**Product:** a bare frame kit for a 5-inch first-person-view (FPV) freestyle quadcopter.

**Who and why**
- Hobby pilots buy it from specialist shops and fit their own electronics.
- They crash often, so repair at the field matters as much as flying.
- 300 kits a year. A premium product: mass and repair come before price.

**Must carry**
- Four motors: 15 N pull each, up to 25,000 rpm, M3 screws on 16 to 19 mm circles, 7 mm shaft clip underneath.
- Propellers 127 to 130 mm across, tips at least 15 mm apart and clear of the frame.
- Circuit boards 36 mm square, stacked 15 mm high, on 30.5 or 20 mm M3 patterns.
- Camera 19 or 20 mm wide, tilting 15 to 45° up. Each side has an M2 pivot hole and a second one 5.5 mm below it when level.
- Video transmitter 30.5 x 32.5 x 14.5 mm, or others on a 20 mm M2 pattern.
- Antenna with 15 mm head, 4 mm stem and two 1.13 mm leads that must not kink.
- On top, a 230 g battery, 80 mm long, and a 160 g action camera: 30 N at full thrust. Strap 15 to 20 mm wide. Nothing under the battery may stand more than 0.5 mm proud.

**Targets**
- 115 g with all hardware.
- Fits a case pocket of 240 x 225 x 70 mm, propellers off.
- A broken arm is changed without taking out the others. One spare fits every corner.
- Camera, transmitter and antenna are cushioned against knocks.
- Outdoor use: wet grass, dust, sun.

**Maker**
- A small plastics and sheet-cutting shop. It can't get carbon-fibre sheet and can't print flexible plastics.

---

**Where the propellers let the body be**

I start with the propellers, because they fix the plan. The case allows 240 mm of width, and some of that goes to arm tips beyond the motors. A motor diagonal of 236 mm fits.

The obvious layout is a square X, with 167 mm between motors each way. Its discs then reach in to 83.4 - 65 = 18.4 mm from the middle line. The nose must hold a 20 mm camera between two cheeks and needs about 20 mm each side, so the discs would cut it. I squash the X instead: 178.3 mm across and 154.6 mm fore and aft. Neighbouring tips still pass by 154.6 - 130 = 24.6 mm, and the discs stay 24.2 mm from the middle line.

A single cut-out X would save screws, but one broken arm would scrap it. So I use four separate arms, clamped between a bottom plate and a main plate. Above the main plate, eight standoffs carry a top plate for the battery. The bay is 20 mm high: the transmitter takes 14.5 mm and leaves 2.75 mm above and below for its seat, and the boards get 17.6 mm above their nuts. The middle standoffs stand at y = ±25 mm, clear of a 36 mm board.

**Arms without carbon**

Carbon sheet would be the natural choice, and I can't have it. With 5 mm arms, glass-epoxy throughout would bring the whole kit to some 133 g, and solid aluminium to about 175 g. Phenolic laminate is light enough, but I estimate that a flat fall on a hard floor would break 5 mm phenolic arms from 0.6 to 1 m. So only the plates are phenolic. The arms are 4 mm glass-epoxy, trimmed to the 48 g that phenolic ones would weigh. All are drilled and routed from flat sheet.

The arm tapers from about 14 mm wide at the clamp to 7 mm at the neck. At full thrust the clamp edge sees 15 N x 93 mm = 1,395 N mm. On a section of 14 x 4²/6 = 37.3 mm³ that is 37 MPa, against roughly 350 MPa for the laminate. The section can take 37.3 x 350 = 13,000 N mm, about twice the 58 x 100 = 5,800 N mm of 5 mm phenolic. Stiffness is the worse problem. With a mean width of 11 mm and 20 GPa, the motor rises 15 x 92.5³ / (3 x 20,000 x 59) = 3.4 mm. A 5 mm arm would halve that but add 12 g, which the mass target doesn't allow.

**The clamp**

Each arm has three M3 screws of its own: one near the root on the 20 mm pattern, one on the 30.5 mm pattern, and one through an ear into a middle standoff. The roots meet along the frame's two middle lines with 0.1 mm of play, so a hard blow on one arm is passed to the others. The outline works either way up, so two arms lie turned over and one spare fits all corners.

Thrust levers the root down against the bottom plate with about 15 x 93/18 = 78 N. The main plate holds the arm down at the clamp's edge with 78 + 15 = 93 N, about 4 mm outside the stack screw. Across that screw's hole it has about 11 mm of material 2 mm thick, or 7.3 mm³, so the stress is some 51 MPa. The bottom plate sees less.

The M3 x 30 stack screws pass through the clamp and end beside the top plate, 1.2 mm below its underside. A wider battery hangs only 3.2 mm above their ends; a crash could pierce it and start a fire, so domed nylon cap nuts cover them. Their roofs are 2 mm thick and stay at least 1 mm below the battery. On a full 15 mm stack they take the place of the boards' own nuts, which would leave them only 1.4 mm of thread.

The root screws are M3 x 12 button heads. Plates, arm and nut add up to 10.4 mm, and a 1 mm flat washer under each head makes that 11.4 mm, so the thread fills the nut and hardly stands above it. The stack screws have the same flat washers, without which they would end 1 mm higher and bring their cap nuts up to the battery. The root screws' heads reach 1 + 1.65 = 2.65 mm below the bottom plate and the stack screws' cup washers 1 + 2.2 = 3.2 mm, so the frame stands on those cup washers. The bottom plate has no countersinks. For boards on the 20 mm pattern, the long screws with their washers simply change places with the root screws. The top plate then covers their ends, and the cap nuts stay off.

**The top plate**

The battery and camera press with 30 N. If all of it lands midway between the middle standoffs, the moment is 30 x 50/4 = 375 N mm. The weakest section, through the lightening slots, keeps about 12 mm of material 2 mm thick, or 8 mm³. That gives 47 MPa, and about half if the load is spread.

The four middle screws are countersunk and stand 0.2 mm proud. The nose and tail screws sit on washers, 116 mm apart face to face, so an 80 mm battery lies between them. Between the side lugs the plate is 24 mm wide for about 35 mm of its length, and the lugs stop the strap from sliding off toward either end. The cap nuts can be screwed off past its edges.

**Soft seats for the electronics**

Rigid brackets would need screws of their own and would pass every knock to the camera. I make three mounts in TPU of 95 Shore A. The camera mount and cradle have 4.7 mm eyes that stretch over the 5 mm standoffs. All three are 20.2 mm high where the plates bear on them, so the plates squeeze them by 0.2 mm.

Printing would suit 300 a year, but this shop can't print flexible plastic, so they are injection moulded with 0.5° of draft. I put the moulds at some 41,000 dollars; over three years, or 900 kits, that is about 46 dollars a kit. It is the dearest decision here.

The camera mount is two pointed fangs joined by a low bridge. Its cheeks are 19.5 mm apart, so they give 0.25 mm a side for a 20 mm camera and close by as much for a 19 mm one. A curved slot lets the second camera screw swing from 8 to 88°.

The cradle's pocket is 0.2 to 0.4 mm smaller than the transmitter on each axis. Its two walls join only through thin strips at the back, so they spread to take the transmitter, and the standoffs then hold them shut. The main plate's 20 mm M2 holes serve other transmitters. For these the owner cuts the cradle through at two V-grooves, above and below, and keeps its tail as the antenna's seat. A transmitter longer than 26 mm then stands on 3 mm spacers, to clear the tail's lower strip.

The antenna's tube leans 44° back to pass behind the top plate. A core pin for that bore would draw at a slant to the cradle's slides, so the holder is a separate piece. Its waisted foot slides into a T-slot between the cradle's tail eyes. A 3 mm slot in the foot lets the two leads sweep into the neck.

**Building and repair**

Standoffs, washers, screws and nuts are bought. The frame is built upside down first: main plate, arms, bottom plate, root screws and nuts, then stack screws, nuts and cap nuts, then the ear screws with the middle standoffs. The nose and tail standoffs follow. The three mounts go on from above and the top plate closes the bay. Thread lock goes on the screws.

The owner tapes the motor wires along the arms and runs the camera cable under the boards. To change an arm, take out its three screws and draw it outward. Two of them have nuts under the boards, which must be held with a thin spanner, and the cap nut and the boards' own nut come off the stack screw first; with boards on the 20 mm pattern, the top plate has to be lifted for that. Reaching the transmitter means lifting off the top plate and the cradle.

**Against the brief**

- Mass: not shown yet, as this sum passes by only 1 g on calculated masses. Arms 48 g, plates 23 g, standoffs 5 g, screws, nuts and washers 17 g and mounts 21 g make about 114 g, against 115 g. The screws are titanium and the nuts aluminium, since steel would add 22 x (1 - 4.4/7.85) + 3 x (1 - 2.7/7.85) = 12 g and miss the target. A slightly denser laminate would use up what is in hand, so a whole kit must be weighed.
- Case: met for the bare frame, at about 218 x 202 x 61 mm in a pocket of 240 x 225 x 70 mm. With the motors and antenna fitted, it has to be measured.
- Propellers: met between tips, at 24.6 mm. In plan a 130 mm propeller passes the rim round the camera screws by 4.2 mm at rest; a 230 mm diagonal would leave only 1.7 mm. Full thrust tips each motor inward by about 1.5 x 3.4/92.5 = 0.055 rad. With the propeller some 20 mm up and the arm at 40°, that takes 20 x 0.055 x cos 40° = 0.8 mm, so 3.4 mm is left. Clearance in hard turns and knocks is to be tested.
- Thrust and top load: met on strength in the arms, at 37 MPa of some 350. Not shown in the plates: 51 MPa in the main plate and 47 in the top plate are about half of phenolic's 100, but leave out fatigue and the notch effect of holes and slots. Both have to be worked out, and the plates thickened if they fail.
- 25,000 rpm: to be tested. I estimate the first arm mode at 47 Hz, or 2,800 rpm, which the motors pass on starting. Higher modes and the flight controller's tuning are open.
- Motors and transmitter patterns: met, with M3 slots for 16 to 19 mm circles, a 7.5 mm hole for the 7 mm clip, and M2 holes on the 20 mm pattern. Boards: met if their 15 mm takes in the nuts on top, since the stack screws stand 16.4 mm above the clamp's nuts, and if grommets lift the boards clear of the root screws' ends, 0.6 mm above those nuts. Screw heads under the battery: met, at 0.2 mm.
- Strap: met with boards on the 30.5 mm pattern, where the cap nuts leave 30.5 - 6.4 = 24.1 mm between them, missed on the 20 mm pattern. There the long screws end 1.2 mm under the top plate with 17 mm between them, so a 20 mm strap doesn't pass freely. Would the buyer accept a 16 mm limit there? If not, a lower stack on shorter screws has to be worked out, which the model doesn't have.
- Camera: both widths fit. The slots cover 15 to 45°; the camera body's swing is to be tested, since the top plate's prongs are only 20.3 mm apart at their narrowest.
- Antenna: the 14.8 mm cup grips the 15 mm head and the neck's bore, 4.5 mm narrowing to 4.2 at the foot, passes the stem. Lead bends are to be tested. With the whole cradle left off for another transmitter, the holder would have no seat, so the cradle's tail can be cut off and stay; its hold is to be tested.
- Arm change and single spare: met.
- Cushioning: provided for the camera, the antenna and a transmitter in the cradle; its effect is to be tested. Missed for other transmitters, which are screwed to the main plate: the owner must set them on rubber washers, above and below their lugs.
- Outdoor use: to be tested, above all water taken up at the laminate's cut edges.
- Price: not fully costed; the moulds weigh heavily.

The weak spot is still the arms. With three quarters of the volume, they take about 0.75 x (350²/20,000) / (100²/7,000) = 3.2 times the energy of 5 mm phenolic ones before they break. That puts the flat fall that breaks them at some 2 to 3 m, which is still poor for freestyle. The same outlines cut in carbon sheet would cure that and most of the bending, but this shop can't get it. So the buyer must be asked whether another shop may cut the arms; if not, stronger ones have to be worked out, with the mass they add. I would not send pilots out to fly hard on these arms until they have passed drop tests. The solid fangs, up to 6.8 mm thick, and the cradle's corners may also show slight sink marks.

**Before release**

The drop tests, the weighing of a whole kit, the open sums on the plates and the buyer's answers on the arms and the strap all hold up the kit's release.

design.py (build123d, millimetres) builds the pieces and their assembly, and ends with product, the parts list, where each made piece names the folder of its shop programs. Its other words: bodies: what moves as one, the first standing still; joins: how the copies of a body hold; order: each copy with the way it comes from, and how far; carries: the load of its use; yearly: how many are made in a year; spec: the ratings, loads, sizes and flows of such a product; tolerances: datums, sizes and fits that matter, by piece.

FILE: design.py
"""5-inch freestyle FPV quadcopter frame kit, HD version. The nose points to -y.

The kit is the bare frame: its owner adds motors, boards, camera, transmitter and battery.
"""
import math

from build123d import *


# ---- Layers, from the floor up
WASHER_H = 2.2
PLATE_T = 2
ARM_T = 4
FLAT_T = 1  # flat washers under the bottom plate suit the root and stack screws to the thin arms
BAY_H = 20
BOTTOM_Z = WASHER_H + FLAT_T
ARM_Z = BOTTOM_Z + PLATE_T
MAIN_Z = ARM_Z + ARM_T
DECK_Z = MAIN_Z + PLATE_T
TOP_Z = DECK_Z + BAY_H
ROOF_Z = TOP_Z + PLATE_T

# ---- Hole patterns
STACK = 30.5  # standard 30.5 x 30.5 M3 board stack
MINI_STACK = 20  # standard 20 x 20 M3 board stack: for it the long screws, with their washers, change places with the root screws
VTX_PATTERN, VTX_Y = 20, 46.5  # standard 20 x 20 M2 transmitter pattern, amid the cradle
NOSE_POST = (14.2, -54.6)
MID_POST = (9.6, 25)
TAIL_POST = (6.6, 69.4)
M3_CLEAR, M2_CLEAR = 3.2, 2.2

# ---- Hardware
THREAD_D, PITCH = 3, 0.5  # M3
HEAD_D, HEAD_RIM, SOCKET_AF, SOCKET_DEPTH = 6, 0.2, 2, 1.2  # DIN 7991 M3
FLUSH_SCREW, SHORT_SCREW, CLAMP_SCREW, STACK_SCREW = 8, 10, 16, 30
SEAT_D = HEAD_D + 2 * HEAD_RIM  # a countersink that takes the whole head
ROOT_SCREW = 12  # reaches right through its nut, for a full thread
BUTTON_D, BUTTON_H, BUTTON_RIM, BUTTON_TOP_D = 5.7, 1.65, 0.25, 2.6  # ISO 7380 M3
NUT_AF, NUT_H = 5.5, 2.4  # ISO 4032 M3
CAP_H, CAP_D, CAP_DEPTH = 6, 5.2, 4  # domed nylon nuts, which keep the stack screws' ends off the battery
FLAT_D = 7
LEAD_IN = 0.3  # on screws, and in the eyes of the mounts
WASHER_D, WASHER_EDGE_R, WASHER_FOOT = 7.8, 0.5, 0.2
STANDOFF_D, STANDOFF_EDGE = 5, 0.15  # a small chamfer leaves a wide face to bear on the laminate
STANDOFF_THREAD, STANDOFF_MOUTH_D = 7, 3.2  # tapped from both ends
KNURL_TEETH, KNURL_ROWS, KNURL_DEPTH, KNURL_MARGIN = 14, 14, 0.15, 0.6

# Outlines run anticlockwise. A corner is (x, y, fillet, bow): bow is the radius of the edge that
# leaves it, hollow if positive, crowned if negative, straight if 0.

# ---- Arm: origin on its stack screw, x toward the motor
DIAGONAL, ARM_ANGLE = 236, 40
ARM_WAY = Vector(1, 0).rotate(Axis.Z, ARM_ANGLE)
ARM_ROOT = Vector(STACK / 2, STACK / 2)
ARM_REACH = math.sqrt((DIAGONAL / 2) ** 2 - ARM_ROOT.cross(ARM_WAY).length ** 2) - ARM_ROOT.dot(ARM_WAY)
PAD_SIDE = [(-20.5, -2.6, 42, 0), (-6.9, -10.7, 3, 16), (6.6, -10.7, 3, 80)]  # from the motor axis: neck, two shoulders
PAD_TIP = (27, 0, 0.8, 80)
PAD_WINDOW = [(9, -4.9, 1.1, 0), (22, 0, 1.1, 0), (9, 4.9, 1.1, 0)]
MOTOR_CIRCLES, MOTOR_RELIEF_D = (16, 19), 7.5  # standard 16 and 19 mm M3 motor patterns
MOTOR_SLOT_ANGLES = (45, 135, 225, 315)
ARM_EAR = [(7, 6.6, 4.5, 0), (5.1, 17.9, 4.3, 0)]
ROOT_PLAY, ROOT_END, ROOT_SIDE, ROOT_R = 0.1, 11.3, 10.6, 1  # the roots meet on the two middle lines

# ---- Plates: the half at +x, from nose to tail
NOSE_LUG = [(20, -56.3, 2, 0), (17.3, -49.8, 1.5, 0)]
WING_X, WING_Y, WING_R, WAIST_BOW = 22.2, 11, 1, 33
TAIL_FORK = [(11, 67, 6, -16), (6.3, 76.5, 1, 0), (1.8, 70.8, 2.5, 0)]
NOSE_BOW, NOSE_CORNER, NOSE_R = 32, (10.4, -52.4), 1.5  # the bay between the prongs, in which a 20 mm camera swings
MAIN_SIDE = [
    (*NOSE_CORNER, NOSE_R, -52), (16.3, -78.4, 0.6, -33), (19.4, -59, 2, 0), *NOSE_LUG, (15.5, -48, 2, 45),
    (WING_X, -WING_Y, WING_R, WAIST_BOW), (WING_X, WING_Y, WING_R, 60), (12.3, 31.5, 6, 0),
    (13.3, VTX_Y - VTX_PATTERN / 2, 5, 0), (11.3, VTX_Y - 4.5, 6, 0), (11.3, VTX_Y + 4.5, 6, 0),
    (13.3, VTX_Y + VTX_PATTERN / 2, 5, 0), (11, 62.5, 6, 0), *TAIL_FORK]
LUG_X, LUG_R = 14.7, 1.5
TOP_SIDE = [
    (*NOSE_CORNER, NOSE_R, -22), (16, -70.5, 0.5, -14), (18.8, -60.3, 2, 0), *NOSE_LUG, (15.3, -48.3, 2, 55),
    (12.6, -32.3, LUG_R, 0), (LUG_X, -29.6, LUG_R, 0), (LUG_X, -21, LUG_R, 0), (12, -18, LUG_R, 0),
    (12, 17.4, LUG_R, 0), (LUG_X, 20.7, LUG_R, 0), (LUG_X, 29.3, LUG_R, 0), (11.6, 32.7, LUG_R, 0), *TAIL_FORK]
LOBE_R, LOBE_END = 4.3, 140  # bottom plate round each middle standoff
CHEVRON_Y0, CHEVRON_PITCH, CHEVRON_ROWS = -42.5, 10, (0, 2, 3, 4, 5, 7, 8, 9)
CHEVRON_W, CHEVRON_IN, CHEVRON_OUT, CHEVRON_TAPER, CHEVRON_R = 6.8, 2, 9.2, 0.27, 0.8  # taper: mm a row
NUT_LAND_R = 3.7  # the main plate's slots keep this far from the inner nuts

# ---- Soft mounts: z = 0 on the main plate. They are drawn at their free sizes, into what they grip.
SQUEEZE = 0.2
MOUNT_H, EYE_D = BAY_H + SQUEEZE, STANDOFF_D - 2 * KNURL_DEPTH  # an eye closes to the root of the knurl
DRAFT = 0.5  # moulded, since the shop prints no TPU
SLOPE = math.tan(math.radians(DRAFT))

# ---- Camera mount
CAMERA_GAP = 19.5  # the cheeks give 0.25 each way, for standard 19 mm micro and 20 mm HD cameras
FANG_IN, FANG_OUT, FANG_WIDEST_Y = 10.2, 19.8, -62
FANG_TIP_X, FANG_TIP_R = 16.2, 0.4
FANG_H = BAY_H + PLATE_T
FANG_ROWS = [(0, -77.8, -57), (FANG_H / 2, -75.6, -57.5), (FANG_H, -72.1, -60)]  # z, tip's y, where the inner face turns
HEEL_R, HEEL_FROM, HEEL_TO = 3.8, 33, 172  # the fang's round back, about its standoff
LIP_END_OUT, LIP_END_IN = -60.5, -62.3
PIVOT_Y, PIVOT_Z, TILT_R = -62.7, 12.5, 5.5
TILT_MIN, TILT_MAX = 8, 88  # the camera's second screw, in degrees ahead of straight below the pivot
RECESS_D, CHEEK_T = 4.2, 2.5  # M2 heads bear on the cheek
RIM_X, RIM_R, RIM_DRAFT = 20.3, 2.7, 24  # raised round the recesses
BOSS_R, BOSS_DRAFT = 2.3, 15  # the flat that the camera bears on
BRIDGE_H, BRIDGE_EDGE_R, BRIDGE_BACK = 1.6, 0.8, (11.5, -47.8, 2, 0)
BRIDGE_BLEND_X, BRIDGE_BLEND_R = 13, 5
BRIDGE_CENTRE = (0, NOSE_CORNER[1] - math.sqrt(NOSE_BOW**2 - NOSE_CORNER[0] ** 2))
BRIDGE_FRONT_END, BRIDGE_BACK_END = 68, 55  # degrees round the plate's front edge, and round the standoff

# ---- Transmitter cradle
VTX_W, VTX_L, VTX_H = 30.5, 32.5, 14.5  # the DJI O3 HD transmitter
POCKET_W, POCKET_L, POCKET_H = VTX_W - 2 * SQUEEZE, VTX_L - SQUEEZE, VTX_H - SQUEEZE
CRADLE_X, CRADLE_TOP_R, CRADLE_FOOT = 16.6, 2, 1
CRADLE_MOUTH_X, CRADLE_FRONT_Y, TAIL_TIP = 5.8, 21.2, (6.3, 75.9)
CRADLE_SIDE = [
    (CRADLE_MOUTH_X, VTX_Y, 0, 0), (CRADLE_MOUTH_X, CRADLE_FRONT_Y, 2, 0), (11.8, CRADLE_FRONT_Y, 2, 0), (CRADLE_X, 28.2, 0, 0),
    (CRADLE_X, 64.2, 0, 0), (10.5, TAIL_POST[1], 0, -11), (*TAIL_TIP, 0.6, 0)]
TAIL_EYE_R, TAIL_EYE_FROM, TAIL_EYE_TO = 3.4, 160, 250  # between the tail eyes runs a T-slot for the antenna holder
LEAD_WAY_X, LEAD_WAY_Y = 2.5, 62.2  # ahead of it the antenna's leads turn up into the neck
WINDOW_H, WINDOW_BEVEL, WINDOW_BEVEL_DEPTH = 12, 1.2, 0.5
LIP_RAMP = 0.4  # the lips along each window keep the transmitter in, and strip off the mould over this ramp
SILL_IN = 11.2
LEDGE_IN, LEDGE_END = 9, 2.5  # the plates press the upper ledges, and those at the pocket's ends, onto the transmitter
PLUG_NOTCH_Y, PLUG_NOTCH_W, PLUG_NOTCH_Z = 52.2, 9.5, 2.2
CUT_Y, CUT_W = 59.5, 0.6  # V-grooves at which the tail is cut off, to seat the antenna beside another transmitter

# ---- Antenna holder: a piece of its own, since its core pin draws at a slant to the cradle's
FOOT_FRONT_Y, FOOT_BACK_Y, FOOT_CHAMFER = 64.6, 71.2, 1.2
FOOT_X = TAIL_POST[0] + TAIL_EYE_R * math.cos(math.radians(TAIL_EYE_TO))
ANTENNA_LEAN, ANTENNA_L = 44, 46.5
ANTENNA_AXIS = Axis((0, TAIL_POST[1], MOUNT_H / 2), Vector(0, 0, 1).rotate(Axis.X, -ANTENNA_LEAN))
ANTENNA_HEAD_D = 15  # the HD antenna's head, which stretches the cup
CUP_D, CUP_L, CUP_SHOULDER_R, CUP_BORE = 17, 13, 2, ANTENNA_HEAD_D - SQUEEZE
NECK_D, NECK_L, FLARE_BOW = 7.5, 8, 78
STEM_D = 4.5  # way for the antenna's stem and plugs
LEAD_SLOT_W, LEAD_SLOT_H, LEAD_SLOT_END = 3, 10, 2.5  # in the foot, for two 1.13 mm coaxial leads side by side

STANDING = (Align.CENTER, Align.CENTER, Align.MIN)


def pair(x, y):
    return [(-x, y), (x, y)]


def four(x, y):
    return pair(x, -y) + pair(x, y)


def polar(centre, radius, degrees):
    return (centre[0] + radius * math.cos(math.radians(degrees)), centre[1] + radius * math.sin(math.radians(degrees)))


END_POSTS = pair(*NOSE_POST) + pair(*TAIL_POST)
MID_POSTS = four(*MID_POST)
STACK_HOLES = four(STACK / 2, STACK / 2)
INNER_HOLES = four(MINI_STACK / 2, MINI_STACK / 2)
VTX_HOLES = [(x, VTX_Y + y) for x, y in four(VTX_PATTERN / 2, VTX_PATTERN / 2)]


def on_arm(x, y):
    """A point of the frame, in the coordinates of the arm that lies toward +x +y."""
    point = (Vector(x, y) - ARM_ROOT).rotate(Axis.Z, -ARM_ANGLE)
    return (point.X, point.Y)


ARM_HOLES = [on_arm(*INNER_HOLES[-1]), on_arm(*STACK_HOLES[-1]), on_arm(*MID_POSTS[-1])]


def outline(corners, plane=Plane.XY):
    """A sketch bounded by lines and arcs through the corners."""
    with BuildSketch(plane) as sketch:
        with BuildLine():
            for (x, y, _, bow), (x2, y2, *_) in zip(corners, corners[1:] + corners[:1]):
                if bow:
                    RadiusArc((x, y), (x2, y2), bow)
                else:
                    Line((x, y), (x2, y2))
        make_face()
        for x, y, radius, _ in corners:
            if radius:
                fillet(sketch.vertices().sort_by_distance((x, y))[0], radius)
    return sketch.sketch


def both_sides(side, first_bow=0):
    """The corners of one half and of its mirror image; first_bow closes the outline at its start."""
    bows = [first_bow, *(corner[3] for corner in side[:-1])]
    return side + [(-x, y, radius, bow) for (x, y, radius, _), bow in zip(side, bows)][::-1]


def chevrons(clear_of=()):
    """The pairs of slanted slots down the middle of the main and top plates."""
    with BuildSketch() as slots:
        for row in CHEVRON_ROWS:
            y, out = CHEVRON_Y0 + row * CHEVRON_PITCH, CHEVRON_OUT - row * CHEVRON_TAPER
            y_out = y + out - CHEVRON_IN
            Polygon((CHEVRON_IN, y), (out, y_out), (out, y_out + CHEVRON_W), (CHEVRON_IN, y + CHEVRON_W), align=None)
        if clear_of:
            with Locations(*clear_of):
                Circle(NUT_LAND_R, mode=Mode.SUBTRACT)
        fillet(slots.vertices(), CHEVRON_R)
        mirror(about=Plane.YZ)
    return slots.sketch


def make_arm():
    """One shape serves all four corners; two arms lie turned over."""
    bows = [0, *(corner[3] for corner in PAD_SIDE[:-1])]
    far_side = [(x, -y, radius, bow) for (x, y, radius, _), bow in zip(PAD_SIDE, bows)][::-1]
    pad = [(ARM_REACH + x, *rest) for x, *rest in [*PAD_SIDE, PAD_TIP, *far_side]]
    gap = ROOT_PLAY / 2
    root = [(*on_arm(x, y), ROOT_R, 0) for x, y in ((gap, ROOT_END), (gap, gap), (ROOT_SIDE, gap))]
    with BuildPart() as arm:
        extrude(outline(pad + ARM_EAR + root), ARM_T)
        extrude(outline([(ARM_REACH + x, *rest) for x, *rest in PAD_WINDOW]), ARM_T, mode=Mode.SUBTRACT)
        with BuildSketch(Pos(ARM_REACH, 0)):
            Circle(MOTOR_RELIEF_D / 2)
            with PolarLocations(sum(MOTOR_CIRCLES) / 4, len(MOTOR_SLOT_ANGLES), MOTOR_SLOT_ANGLES[0]):
                SlotCenterToCenter((MOTOR_CIRCLES[1] - MOTOR_CIRCLES[0]) / 2, M3_CLEAR)
        extrude(amount=ARM_T, mode=Mode.SUBTRACT)
        with Locations(*ARM_HOLES):
            Hole(M3_CLEAR / 2)
    return arm.part


def make_main_plate():
    with BuildPart() as plate:
        extrude(outline(both_sides(MAIN_SIDE, NOSE_BOW)), PLATE_T)
        extrude(chevrons(clear_of=INNER_HOLES), PLATE_T, mode=Mode.SUBTRACT)
        with Locations(*END_POSTS, *MID_POSTS, *STACK_HOLES, *INNER_HOLES):
            Hole(M3_CLEAR / 2)
        with Locations(*VTX_HOLES):
            Hole(M2_CLEAR / 2)
    return plate.part


def make_top_plate():
    with BuildPart() as plate:
        extrude(outline(both_sides(TOP_SIDE, NOSE_BOW)), PLATE_T)
        extrude(chevrons(), PLATE_T, mode=Mode.SUBTRACT)
        with Locations(*END_POSTS):
            Hole(M3_CLEAR / 2)
        with Locations(*[(x, y, PLATE_T) for x, y in MID_POSTS]):  # under the battery only the heads' rims stand proud
            CounterSinkHole(M3_CLEAR / 2, HEAD_D / 2, counter_sink_angle=90)
    return plate.part


def make_bottom_plate():
    to_wing = Vector(WING_X, WING_Y) - Vector(MID_POST)
    tangent = math.degrees(math.atan2(to_wing.Y, to_wing.X) + math.acos(LOBE_R / to_wing.length))
    (x1, y1), (x2, y2) = polar(MID_POST, LOBE_R, tangent), polar(MID_POST, LOBE_R, LOBE_END)
    bay = x2 / -math.cos(math.radians(LOBE_END))
    side = [(x2, -y2, 0, -LOBE_R), (x1, -y1, 0, 0), (WING_X, -WING_Y, WING_R, WAIST_BOW),
            (WING_X, WING_Y, WING_R, 0), (x1, y1, 0, -LOBE_R), (x2, y2, 0, bay)]
    with BuildPart() as plate:
        extrude(outline(both_sides(side, bay)), PLATE_T)
        with Locations(*MID_POSTS, *STACK_HOLES, *INNER_HOLES):
            Hole(M3_CLEAR / 2)
    return plate.part


def make_standoff():
    """A round M3 spacer with a diamond knurl between two plain ends."""
    radius, row_h = STANDOFF_D / 2, (BAY_H - 2 * KNURL_MARGIN) / KNURL_ROWS
    with BuildPart() as standoff:
        with Locations((0, 0, 0), (0, 0, BAY_H - KNURL_MARGIN)):
            Cylinder(radius, KNURL_MARGIN, align=STANDING)
        chamfer(standoff.edges().group_by(Axis.Z)[0] + standoff.edges().group_by(Axis.Z)[-1], STANDOFF_EDGE)
        for row in range(KNURL_ROWS + 1):
            crests = range(row % 2, 2 * KNURL_TEETH, 2) if 0 < row < KNURL_ROWS else ()
            with BuildSketch(Plane.XY.offset(KNURL_MARGIN + row * row_h)):
                Polygon([polar((0, 0), radius if k in crests else radius - KNURL_DEPTH, 180 * k / KNURL_TEETH)
                         for k in range(2 * KNURL_TEETH)], align=None)
        loft(ruled=True)
        Hole((THREAD_D - PITCH) / 2)
        with Locations(Pos(0, 0, BAY_H), Rot(180, 0, 0)):
            CounterSinkHole(THREAD_D / 2, STANDOFF_MOUTH_D / 2, STANDOFF_THREAD, counter_sink_angle=90)
    return standoff.part


def make_cup_washer():
    with BuildPart() as washer:
        Cylinder(WASHER_D / 2, WASHER_H, align=STANDING)
        fillet(washer.edges().sort_by(Axis.Z)[-1], WASHER_EDGE_R)
        chamfer(washer.edges().sort_by(Axis.Z)[0], WASHER_FOOT)
        with Locations((0, 0, WASHER_H)):
            CounterSinkHole(M3_CLEAR / 2, SEAT_D / 2, counter_sink_angle=90)
    return washer.part


def make_flat_washer():
    with BuildPart() as flat:
        Cylinder(FLAT_D / 2, FLAT_T, align=STANDING)
        Hole(M3_CLEAR / 2)
    return flat.part


def eyes(*posts):
    """Where a mount's standoff bores start, on its underside."""
    return [Pos(x, y) * Rot(180, 0, 0) for post in posts for x, y in pair(*post)]


def fang_section(z, tip_y, turn_y):
    """A lens round the nose standoff, pointed ahead."""
    def crown(across, along):
        return -(across**2 + along**2) / (2 * across)

    heel_r, inner_x = HEEL_R - z * SLOPE, FANG_IN + z * SLOPE
    (x1, y1), (x2, y2) = polar(NOSE_POST, heel_r, HEEL_FROM), polar(NOSE_POST, heel_r, HEEL_TO)
    return outline([
        (FANG_TIP_X, tip_y, FANG_TIP_R, crown(FANG_OUT - FANG_TIP_X, FANG_WIDEST_Y - tip_y)),
        (FANG_OUT, FANG_WIDEST_Y, 0, crown(FANG_OUT - x1, y1 - FANG_WIDEST_Y)), (x1, y1, 0, -heel_r), (x2, y2, 0, 0),
        (inner_x, turn_y, 0, crown(FANG_TIP_X - inner_x, turn_y - tip_y))], Plane.XY.offset(z))


def camera_plane(x):
    """Square to the tilt axis, with its origin on that axis."""
    return Plane((x, PIVOT_Y, PIVOT_Z), x_dir=(0, 1, 0), z_dir=(1, 0, 0))


def tilt_slots(x, width):
    """The camera's pivot hole, and the arc in which its second screw swings."""
    with BuildSketch(camera_plane(x)) as slots:
        Circle(width / 2)
        with BuildLine(mode=Mode.PRIVATE) as swing:
            CenterArc((0, 0), TILT_R, 270 - TILT_MAX, TILT_MAX - TILT_MIN)
        SlotArc(swing.edge(), width)
    return slots.sketch


def tilt_boss(x, margin):
    """The rounded sector round both camera screws."""
    front, below = (polar((0, 0), TILT_R, 270 - tilt) for tilt in (TILT_MAX, TILT_MIN))
    with BuildSketch(camera_plane(x)) as boss:
        add(outline([(0, 0, 0, 0), (*front, 0, -TILT_R), (*below, 0, 0)]))
        offset(amount=margin)
    return boss.sketch


def make_camera_mount():
    """Two fangs and the bridge between them, in one piece."""
    middle = (FANG_IN + FANG_OUT) / 2
    rim_foot = RIM_R + (RIM_X - FANG_TIP_X) * math.tan(math.radians(RIM_DRAFT))
    boss_foot = BOSS_R + (middle - CAMERA_GAP / 2) * math.tan(math.radians(BOSS_DRAFT))
    with BuildPart() as mount:
        loft([fang_section(*row) for row in FANG_ROWS])
        loft([tilt_boss(FANG_TIP_X, rim_foot), tilt_boss(RIM_X, RIM_R)])
        loft([tilt_boss(CAMERA_GAP / 2, BOSS_R), tilt_boss(middle, boss_foot)])
        extrude(tilt_slots(RIM_X, RECESS_D), RIM_X - CAMERA_GAP / 2 - CHEEK_T, dir=(-1, 0, 0), taper=DRAFT, mode=Mode.SUBTRACT)
        extrude(tilt_slots(0, M2_CLEAR), RIM_X, mode=Mode.SUBTRACT)

        # Seat for the top plate's prong, which leaves a lip on each side of it
        with BuildSketch(Plane.XY.offset(MOUNT_H)):
            add(outline(both_sides(TOP_SIDE, NOSE_BOW)))
            Polygon((0, LIP_END_IN), (middle, LIP_END_IN), (middle, LIP_END_OUT), (2 * middle, LIP_END_OUT),
                    (2 * middle, 0), (0, 0), align=None)
        extrude(amount=FANG_H - MOUNT_H, mode=Mode.SUBTRACT)
        mirror(about=Plane.YZ)

        # Bridge along the main plate's front edge, which sweeps up into each fang
        side = [(*polar(BRIDGE_CENTRE, NOSE_BOW, BRIDGE_FRONT_END), 0, 0), (*NOSE_POST, 0, 0),
                (*polar(NOSE_POST, HEEL_R - LEAD_IN, BRIDGE_BACK_END), 0, 0), BRIDGE_BACK]
        with BuildPart() as bridge:
            extrude(outline(both_sides(side, NOSE_BOW)), BRIDGE_H + BRIDGE_BLEND_R / 2)
            with BuildSketch(Plane.XZ), Locations((0, BRIDGE_H)):
                RectangleRounded(2 * BRIDGE_BLEND_X, BAY_H, BRIDGE_BLEND_R, align=(Align.CENTER, Align.MIN))
            extrude(amount=-PIVOT_Y, mode=Mode.SUBTRACT)
            fillet(bridge.edges().sort_by_distance((0, BRIDGE_CENTRE[1] + NOSE_BOW, BRIDGE_H))[0], BRIDGE_EDGE_R)
        with Locations(*eyes(NOSE_POST)):
            CounterSinkHole(EYE_D / 2, EYE_D / 2 + LEAD_IN, FANG_H, counter_sink_angle=90)
    return mount.part


def transmitter_room():
    """The pocket, and on each side the bevelled window whose lips overlap the transmitter."""
    pocket_x, land_x = POCKET_W / 2, CRADLE_X - WINDOW_BEVEL_DEPTH
    rows = [(0, POCKET_L - POCKET_W * SLOPE, POCKET_H - POCKET_W * SLOPE), (pocket_x, POCKET_L, POCKET_H),
            (pocket_x + LIP_RAMP, POCKET_L, WINDOW_H), (land_x, POCKET_L, WINDOW_H),
            (CRADLE_X, POCKET_L + 2 * WINDOW_BEVEL, WINDOW_H + 2 * WINDOW_BEVEL)]
    with BuildPart() as room:
        for x, length, height in rows:
            with BuildSketch(Plane((x, VTX_Y, MOUNT_H / 2), x_dir=(0, 1, 0), z_dir=(1, 0, 0))):
                Rectangle(length, height)
        loft(ruled=True)
        mirror(about=Plane.YZ)
    return room.part


def make_cradle():
    """A sleeve on the four rear standoffs. Its two walls are spread to take the transmitter, and the standoffs then hold them shut."""
    parting = Plane.XY.offset(MOUNT_H / 2)
    t_slot = [(*polar(TAIL_POST, TAIL_EYE_R, TAIL_EYE_FROM), 0, -TAIL_EYE_R), (*polar(TAIL_POST, TAIL_EYE_R, TAIL_EYE_TO), 0, 0),
              (FOOT_X, FOOT_FRONT_Y, 0, 0), (LEAD_WAY_X, FOOT_FRONT_Y, 0, 0), (LEAD_WAY_X, LEAD_WAY_Y, 0, 0)]
    notch_rise = (MOUNT_H - WINDOW_H) / 2 - PLUG_NOTCH_Z
    notch = [(PLUG_NOTCH_W / 2, PLUG_NOTCH_Z, 0, 0), (PLUG_NOTCH_W / 2 + notch_rise, PLUG_NOTCH_Z + notch_rise, 0, 0)]
    with BuildPart() as cradle:
        extrude(outline(both_sides(CRADLE_SIDE + t_slot), parting), MOUNT_H / 2)
        draft(cradle.faces().sort_by(Axis.Z)[1:-1], parting, DRAFT)
        mirror(about=parting)
        fillet(cradle.edges().group_by(Axis.Z)[-1].filter_by(Axis.Y).group_by(SortBy.LENGTH)[-1], CRADLE_TOP_R)
        chamfer(cradle.edges().group_by(Axis.Z)[0].filter_by(Axis.Y).group_by(SortBy.LENGTH)[-1], CRADLE_FOOT)
        add(transmitter_room(), mode=Mode.SUBTRACT)

        # Open below and above, which leaves the sills and ledges
        for z, inner_x in ((0, SILL_IN), (MOUNT_H, LEDGE_IN)):
            with Locations((0, VTX_Y, z)):
                Box(2 * inner_x, POCKET_L - 2 * LEDGE_END, MOUNT_H, mode=Mode.SUBTRACT)

        # A notch in the left sill clears the transmitter's plug
        extrude(outline(both_sides(notch), Plane.YZ.shift_origin((0, PLUG_NOTCH_Y, 0))), CRADLE_X, mode=Mode.SUBTRACT)

        # Cutting line, below and above
        with Locations(*[Pos(0, CUT_Y, z) * Rot(45, 0, 0) for z in (0, MOUNT_H)]):
            Box(2 * CRADLE_X, CUT_W, CUT_W, mode=Mode.SUBTRACT)
        with Locations(*eyes(MID_POST, TAIL_POST)):
            CounterSinkHole(EYE_D / 2, EYE_D / 2 + LEAD_IN, MOUNT_H, counter_sink_angle=90)
    return cradle.part


def horn(start, neck_d, cup_d, slope=0):
    """Half the section of the neck, flare and cup; with a slope, neck and cup narrow toward the foot."""
    along = Plane(ANTENNA_AXIS.position, x_dir=(1, 0, 0), z_dir=Vector(1, 0, 0).cross(ANTENNA_AXIS.direction))
    return outline([(0, start, 0, 0), (neck_d / 2 - (NECK_L - start) * slope, start, 0, 0), (neck_d / 2, NECK_L, 0, FLARE_BOW),
                    (cup_d / 2 - CUP_L * slope, ANTENNA_L - CUP_L, CUP_SHOULDER_R, 0), (cup_d / 2, ANTENNA_L, 0, 0),
                    (0, ANTENNA_L, 0, 0)], along)


def antenna_room():
    with BuildPart() as room:
        revolve(horn(-MOUNT_H / 2, STEM_D, CUP_BORE, SLOPE), ANTENNA_AXIS)
    return room.part


def lead_slot(length):
    """It opens the foot's front above the bore, so that the leads sweep from the transmitter into the neck without a kink."""
    across = Plane(ANTENNA_AXIS.position, x_dir=(1, 0, 0), z_dir=-ANTENNA_AXIS.direction)
    with BuildPart() as slot:
        with BuildSketch(across.offset(-LEAD_SLOT_END)):
            Rectangle(LEAD_SLOT_W, LEAD_SLOT_H, align=(Align.CENTER, Align.MIN))
        extrude(amount=length, taper=-DRAFT)
    return slot.part


def make_antenna_holder():
    """A waisted foot that is pushed down between the cradle's tail eyes, and a hollow neck that flares into the cup."""
    with BuildPart() as holder:
        with BuildSketch(Plane.YZ) as side:
            with Locations((FOOT_FRONT_Y, 0)):
                Rectangle(FOOT_BACK_Y - FOOT_FRONT_Y, MOUNT_H, align=Align.MIN)
            chamfer(side.vertices().sort_by_distance((0, 0))[0], FOOT_CHAMFER)
        extrude(amount=FOOT_X, taper=DRAFT)
        mirror(about=Plane.YZ)
        revolve(horn(-NECK_D / 4, NECK_D, CUP_D), ANTENNA_AXIS)
        with Locations(*pair(*TAIL_POST)):
            Cylinder(TAIL_EYE_R - SQUEEZE, MOUNT_H, align=STANDING, mode=Mode.SUBTRACT)
        add(antenna_room(), mode=Mode.SUBTRACT)
        add(lead_slot(MOUNT_H), mode=Mode.SUBTRACT)
    return holder.part


def make_screw(length):
    """DIN 7991 M3: the origin is the top of the head."""
    cone_end = -HEAD_RIM - (HEAD_D - THREAD_D) / 2
    with BuildPart() as screw:
        with BuildSketch(Plane.XZ):
            Polygon((0, 0), (0, -length), (THREAD_D / 2, -length), (THREAD_D / 2, cone_end),
                    (HEAD_D / 2, -HEAD_RIM), (HEAD_D / 2, 0), align=None)
        revolve()
        chamfer(screw.edges().filter_by(GeomType.CIRCLE).sort_by(Axis.Z)[0], LEAD_IN)
        with BuildSketch():
            RegularPolygon(SOCKET_AF / 2, 6, major_radius=False)
        extrude(amount=-SOCKET_DEPTH, mode=Mode.SUBTRACT)
    return screw.part


def make_root_screw():
    """ISO 7380 M3: the origin is the underside of the head."""
    dome = [(BUTTON_D / 2, 0, 0, 0), (BUTTON_D / 2, BUTTON_RIM, 0, -BUTTON_D / 2), (BUTTON_TOP_D / 2, BUTTON_H, 0, 0), (0, BUTTON_H, 0, 0)]
    with BuildPart() as screw:
        revolve(outline([(0, -ROOT_SCREW, 0, 0), (THREAD_D / 2, -ROOT_SCREW, 0, 0), (THREAD_D / 2, 0, 0, 0), *dome], Plane.XZ))
        chamfer(screw.edges().filter_by(GeomType.CIRCLE).sort_by(Axis.Z)[0], LEAD_IN)
        with BuildSketch(Plane.XY.offset(BUTTON_H)):
            RegularPolygon(SOCKET_AF / 2, 6, major_radius=False)
        extrude(amount=-SOCKET_DEPTH, mode=Mode.SUBTRACT)
    return screw.part


def make_nut():
    """ISO 4032 M3: it stands on z = 0."""
    crown = NUT_AF / 2 + NUT_H / 2 / math.tan(math.radians(30))
    with BuildPart() as nut:
        with BuildSketch():
            RegularPolygon(NUT_AF / 2, 6, major_radius=False)
        extrude(amount=NUT_H)
        with BuildSketch(Plane.XZ):
            Polygon((THREAD_D / 2, 0), (NUT_AF / 2, 0), (crown, NUT_H / 2), (NUT_AF / 2, NUT_H), (THREAD_D / 2, NUT_H), align=None)
        revolve(mode=Mode.INTERSECT)
    return nut.part


def make_cap_nut():
    """A domed nylon nut: it stands on z = 0, and the screw's end meets its roof."""
    dome_r = CAP_D / 2
    with BuildPart() as cap:
        with BuildSketch():
            RegularPolygon(NUT_AF / 2, 6, major_radius=False)
        extrude(amount=NUT_H)
        revolve(outline([(0, 0, 0, 0), (dome_r, 0, 0, 0), (dome_r, CAP_H - dome_r, 0, -dome_r), (0, CAP_H, 0, 0)], Plane.XZ))
        Cylinder(THREAD_D / 2, CAP_DEPTH, align=STANDING, mode=Mode.SUBTRACT)
    return cap.part


if __name__ == "__main__":
    arm, standoff, washer, nut = make_arm(), make_standoff(), make_cup_washer(), make_nut()
    flat_washer, cap_nut = make_flat_washer(), make_cap_nut()
    flush_screw, short_screw, root_screw = make_screw(FLUSH_SCREW), make_screw(SHORT_SCREW), make_root_screw()
    clamp_screw, stack_screw = make_screw(CLAMP_SCREW), make_screw(STACK_SCREW)
    over = Rot(180, 0, 0)
    arm_place = Pos(ARM_ROOT) * Rot(0, 0, ARM_ANGLE)
    assembly = Compound(children=[
        Pos(0, 0, MAIN_Z) * make_main_plate(),  # Main plate-1
        Pos(0, 0, BOTTOM_Z) * make_bottom_plate(),  # Bottom plate-1
        Pos(0, 0, TOP_Z) * make_top_plate(),  # Top plate-1
        *[Pos(0, 0, ARM_Z) * Rot(0, 0, turn) * arm_place * arm for turn in (0, 180)],  # Arm
        *[Pos(0, 0, MAIN_Z) * Rot(0, 0, turn) * over * arm_place * arm for turn in (0, 180)],  # Arm
        *[Pos(x, y, DECK_Z) * nut for x, y in INNER_HOLES + STACK_HOLES],  # Nut
        *[Pos(x, y, STACK_SCREW - CAP_DEPTH) * cap_nut for x, y in STACK_HOLES],  # Cap nut
        *[Pos(x, y, WASHER_H) * flat_washer for x, y in INNER_HOLES + STACK_HOLES],  # Flat washer
        *[Pos(x, y, DECK_Z) * standoff for x, y in MID_POSTS + END_POSTS],  # Standoff
        Pos(0, 0, DECK_Z) * make_camera_mount(),  # Camera mount-1
        Pos(0, 0, DECK_Z) * make_cradle(),  # Cradle-1
        Pos(0, 0, DECK_Z) * make_antenna_holder(),  # Antenna holder-1
        *[Pos(x, y, WASHER_H) * over * washer for x, y in STACK_HOLES],  # Cup washer
        *[Pos(x, y, BOTTOM_Z) * over * washer for x, y in MID_POSTS],  # Cup washer
        *[Pos(x, y, MAIN_Z) * over * washer for x, y in END_POSTS],  # Cup washer
        *[Pos(x, y, ROOF_Z) * washer for x, y in END_POSTS],  # Cup washer
        *[Pos(x, y, WASHER_H) * over * root_screw for x, y in INNER_HOLES],  # Root screw
        *[Pos(x, y, MAIN_Z - WASHER_H) * over * short_screw for x, y in END_POSTS],  # Short screw
        *[Pos(x, y, ROOF_Z + WASHER_H) * short_screw for x, y in END_POSTS],  # Short screw
        *[Pos(x, y, 0) * over * stack_screw for x, y in STACK_HOLES],  # Stack screw
        *[Pos(x, y, BOTTOM_Z - WASHER_H) * over * clamp_screw for x, y in MID_POSTS],  # Clamp screw
        *[Pos(x, y, ROOF_Z + HEAD_RIM) * flush_screw for x, y in MID_POSTS],  # Flush screw
    ])


def copies(name, first, last):
    return [f"{name}-{number}" for number in range(first, last + 1)]


def thread(male, z_from, z_to):
    return {"male": male, "d": THREAD_D, "pitch": PITCH, "from": [0, 0, z_from], "to": [0, 0, z_to]}


def bought_screw(length):
    return {"bought": f"DIN 7991 M3x{length} titanium countersunk socket screw, fully threaded, with thread lock",
            **TITANIUM,
            "threads": [thread(True, -HEAD_RIM - (HEAD_D - THREAD_D) / 2, -length)]}


def put(names, way, travel):
    return {"put": names, "from": way, "travel": travel}


CARBON = {"material": "phenolic laminate", "finish": "#3b3938 plastic"}
GLASS = {"material": "FR4 glass-epoxy laminate", "finish": "#3b3938 plastic"}
TITANIUM = {"material": "titanium Ti-6Al-4V", "finish": "titanium"}
ANODISED = {"material": "aluminium 6061-T6", "finish": "#c4161c anodised aluminium"}
SOFT = {"material": "TPU", "finish": "#e02a1c plastic"}  # Shore 95A
MOTOR_AT, THRUST = ARM_ROOT + ARM_WAY * ARM_REACH, 15  # N from one 2207 motor with a 5-inch propeller
ABOVE, BELOW = [0, 0, 1], [0, 0, -1]

product = {
    "name": "5-inch FPV quadcopter frame",
    "yearly": 300,
    "pieces": {
        "Arm": {"folder": "arm", **GLASS},
        "Main plate": {"folder": "main_plate", **CARBON},
        "Bottom plate": {"folder": "bottom_plate", **CARBON},
        "Top plate": {"folder": "top_plate", **CARBON},
        "Camera mount": {"folder": "camera_mount", **SOFT},
        "Cradle": {"folder": "cradle", **SOFT},
        "Antenna holder": {"folder": "antenna_holder", **SOFT},
        "Standoff": {"bought": f"round knurled aluminium spacer {STANDOFF_D} x {BAY_H}, tapped M3 at both ends, red anodised", **ANODISED,
                     "threads": [thread(False, 0, STANDOFF_THREAD), thread(False, BAY_H, BAY_H - STANDOFF_THREAD)]},
        "Cup washer": {"bought": "aluminium cup washer for M3 countersunk heads, red anodised", **ANODISED},
        "Flat washer": {"bought": f"aluminium flat washer for M3, {FLAT_D} x {FLAT_T}, red anodised", **ANODISED},
        "Nut": {"bought": "ISO4032 M3", **ANODISED},
        "Cap nut": {"bought": f"domed nylon cap nut M3, {CAP_H} high", "material": "nylon PA66", "finish": "#1e1e1e plastic",
                    "threads": [thread(False, 0, CAP_DEPTH)]},
        "Root screw": {"bought": f"ISO7380 M3x{ROOT_SCREW} with thread lock", **TITANIUM},
        "Flush screw": bought_screw(FLUSH_SCREW),
        "Short screw": bought_screw(SHORT_SCREW),
        "Clamp screw": bought_screw(CLAMP_SCREW),
        "Stack screw": bought_screw(STACK_SCREW),
    },
    # One body: the four rotor axes and the camera's pivot are seats for parts that the kit doesn't hold.
    "bodies": {"frame": ["Main plate-1"]},
    # The mounts' eyes stretch over the standoffs, and the two plates squeeze the mounts between them.
    "joins": [*[["Camera mount-1", standoff, "press"] for standoff in copies("Standoff", 5, 6)],
              *[["Cradle-1", standoff, "press"] for standoff in copies("Standoff", 3, 4) + copies("Standoff", 7, 8)]],
    # The underside is built with the frame turned over, and each washer rides in on its screw
    "order": [
        {"put": ["Main plate-1"]},
        *[put([arm], BELOW, 10) for arm in copies("Arm", 1, 4)],
        put(["Bottom plate-1"], BELOW, 10),
        put(copies("Flat washer", 1, 4), BELOW, 10),
        put(copies("Root screw", 1, 4), BELOW, 15),
        put(copies("Nut", 1, 4), ABOVE, 10),
        put(copies("Flat washer", 5, 8), BELOW, 10),
        put(copies("Cup washer", 1, 4), BELOW, 10),
        put(copies("Stack screw", 1, 4), BELOW, 35),
        put(copies("Nut", 5, 8), ABOVE, 25),
        put(copies("Cap nut", 1, 4), ABOVE, 25),
        put(copies("Cup washer", 5, 8), BELOW, 10),
        put(copies("Clamp screw", 1, 4), BELOW, 20),
        put(copies("Standoff", 1, 4), ABOVE, 25),
        put(copies("Cup washer", 9, 12), BELOW, 15),
        put(copies("Short screw", 1, 4), BELOW, 20),
        put(copies("Standoff", 5, 8), ABOVE, 25),
        put(["Camera mount-1"], ABOVE, 25),
        put(["Cradle-1"], ABOVE, 25),
        put(["Antenna holder-1"], ABOVE, 25),
        put(["Top plate-1"], ABOVE, 35),
        put(copies("Flush screw", 1, 4), ABOVE, 15),
        put(copies("Cup washer", 13, 16), ABOVE, 10),
        put(copies("Short screw", 5, 8), ABOVE, 15),
    ],
    "tolerances": {"Arm": {"general": "ISO 2768-fH",
                           "features": [{"at": [x, y, ARM_T / 2], "d": M3_CLEAR, "position": 0.1} for x, y in ARM_HOLES]}},
    "carries": [{"on": ["Top plate-1"], "newtons": 30}],  # a 230 g battery and a 160 g action camera at full thrust
    "spec": {
        "grams": 115,
        "size": [218, None, 62],
        "use": "outdoor",
        "rpm": 25000,
        "mates": [["Main plate-1", f"holes {STACK}"], ["Main plate-1", f"holes {MINI_STACK}"]],
        "loads": [{"on": arm, "newtons": THRUST, "way": ABOVE, "at": [sx * MOTOR_AT.X, sy * MOTOR_AT.Y, MAIN_Z]}
                  for arm, (sx, sy) in zip(copies("Arm", 1, 4), [(1, 1), (-1, -1), (1, -1), (-1, 1)])],
    },
}
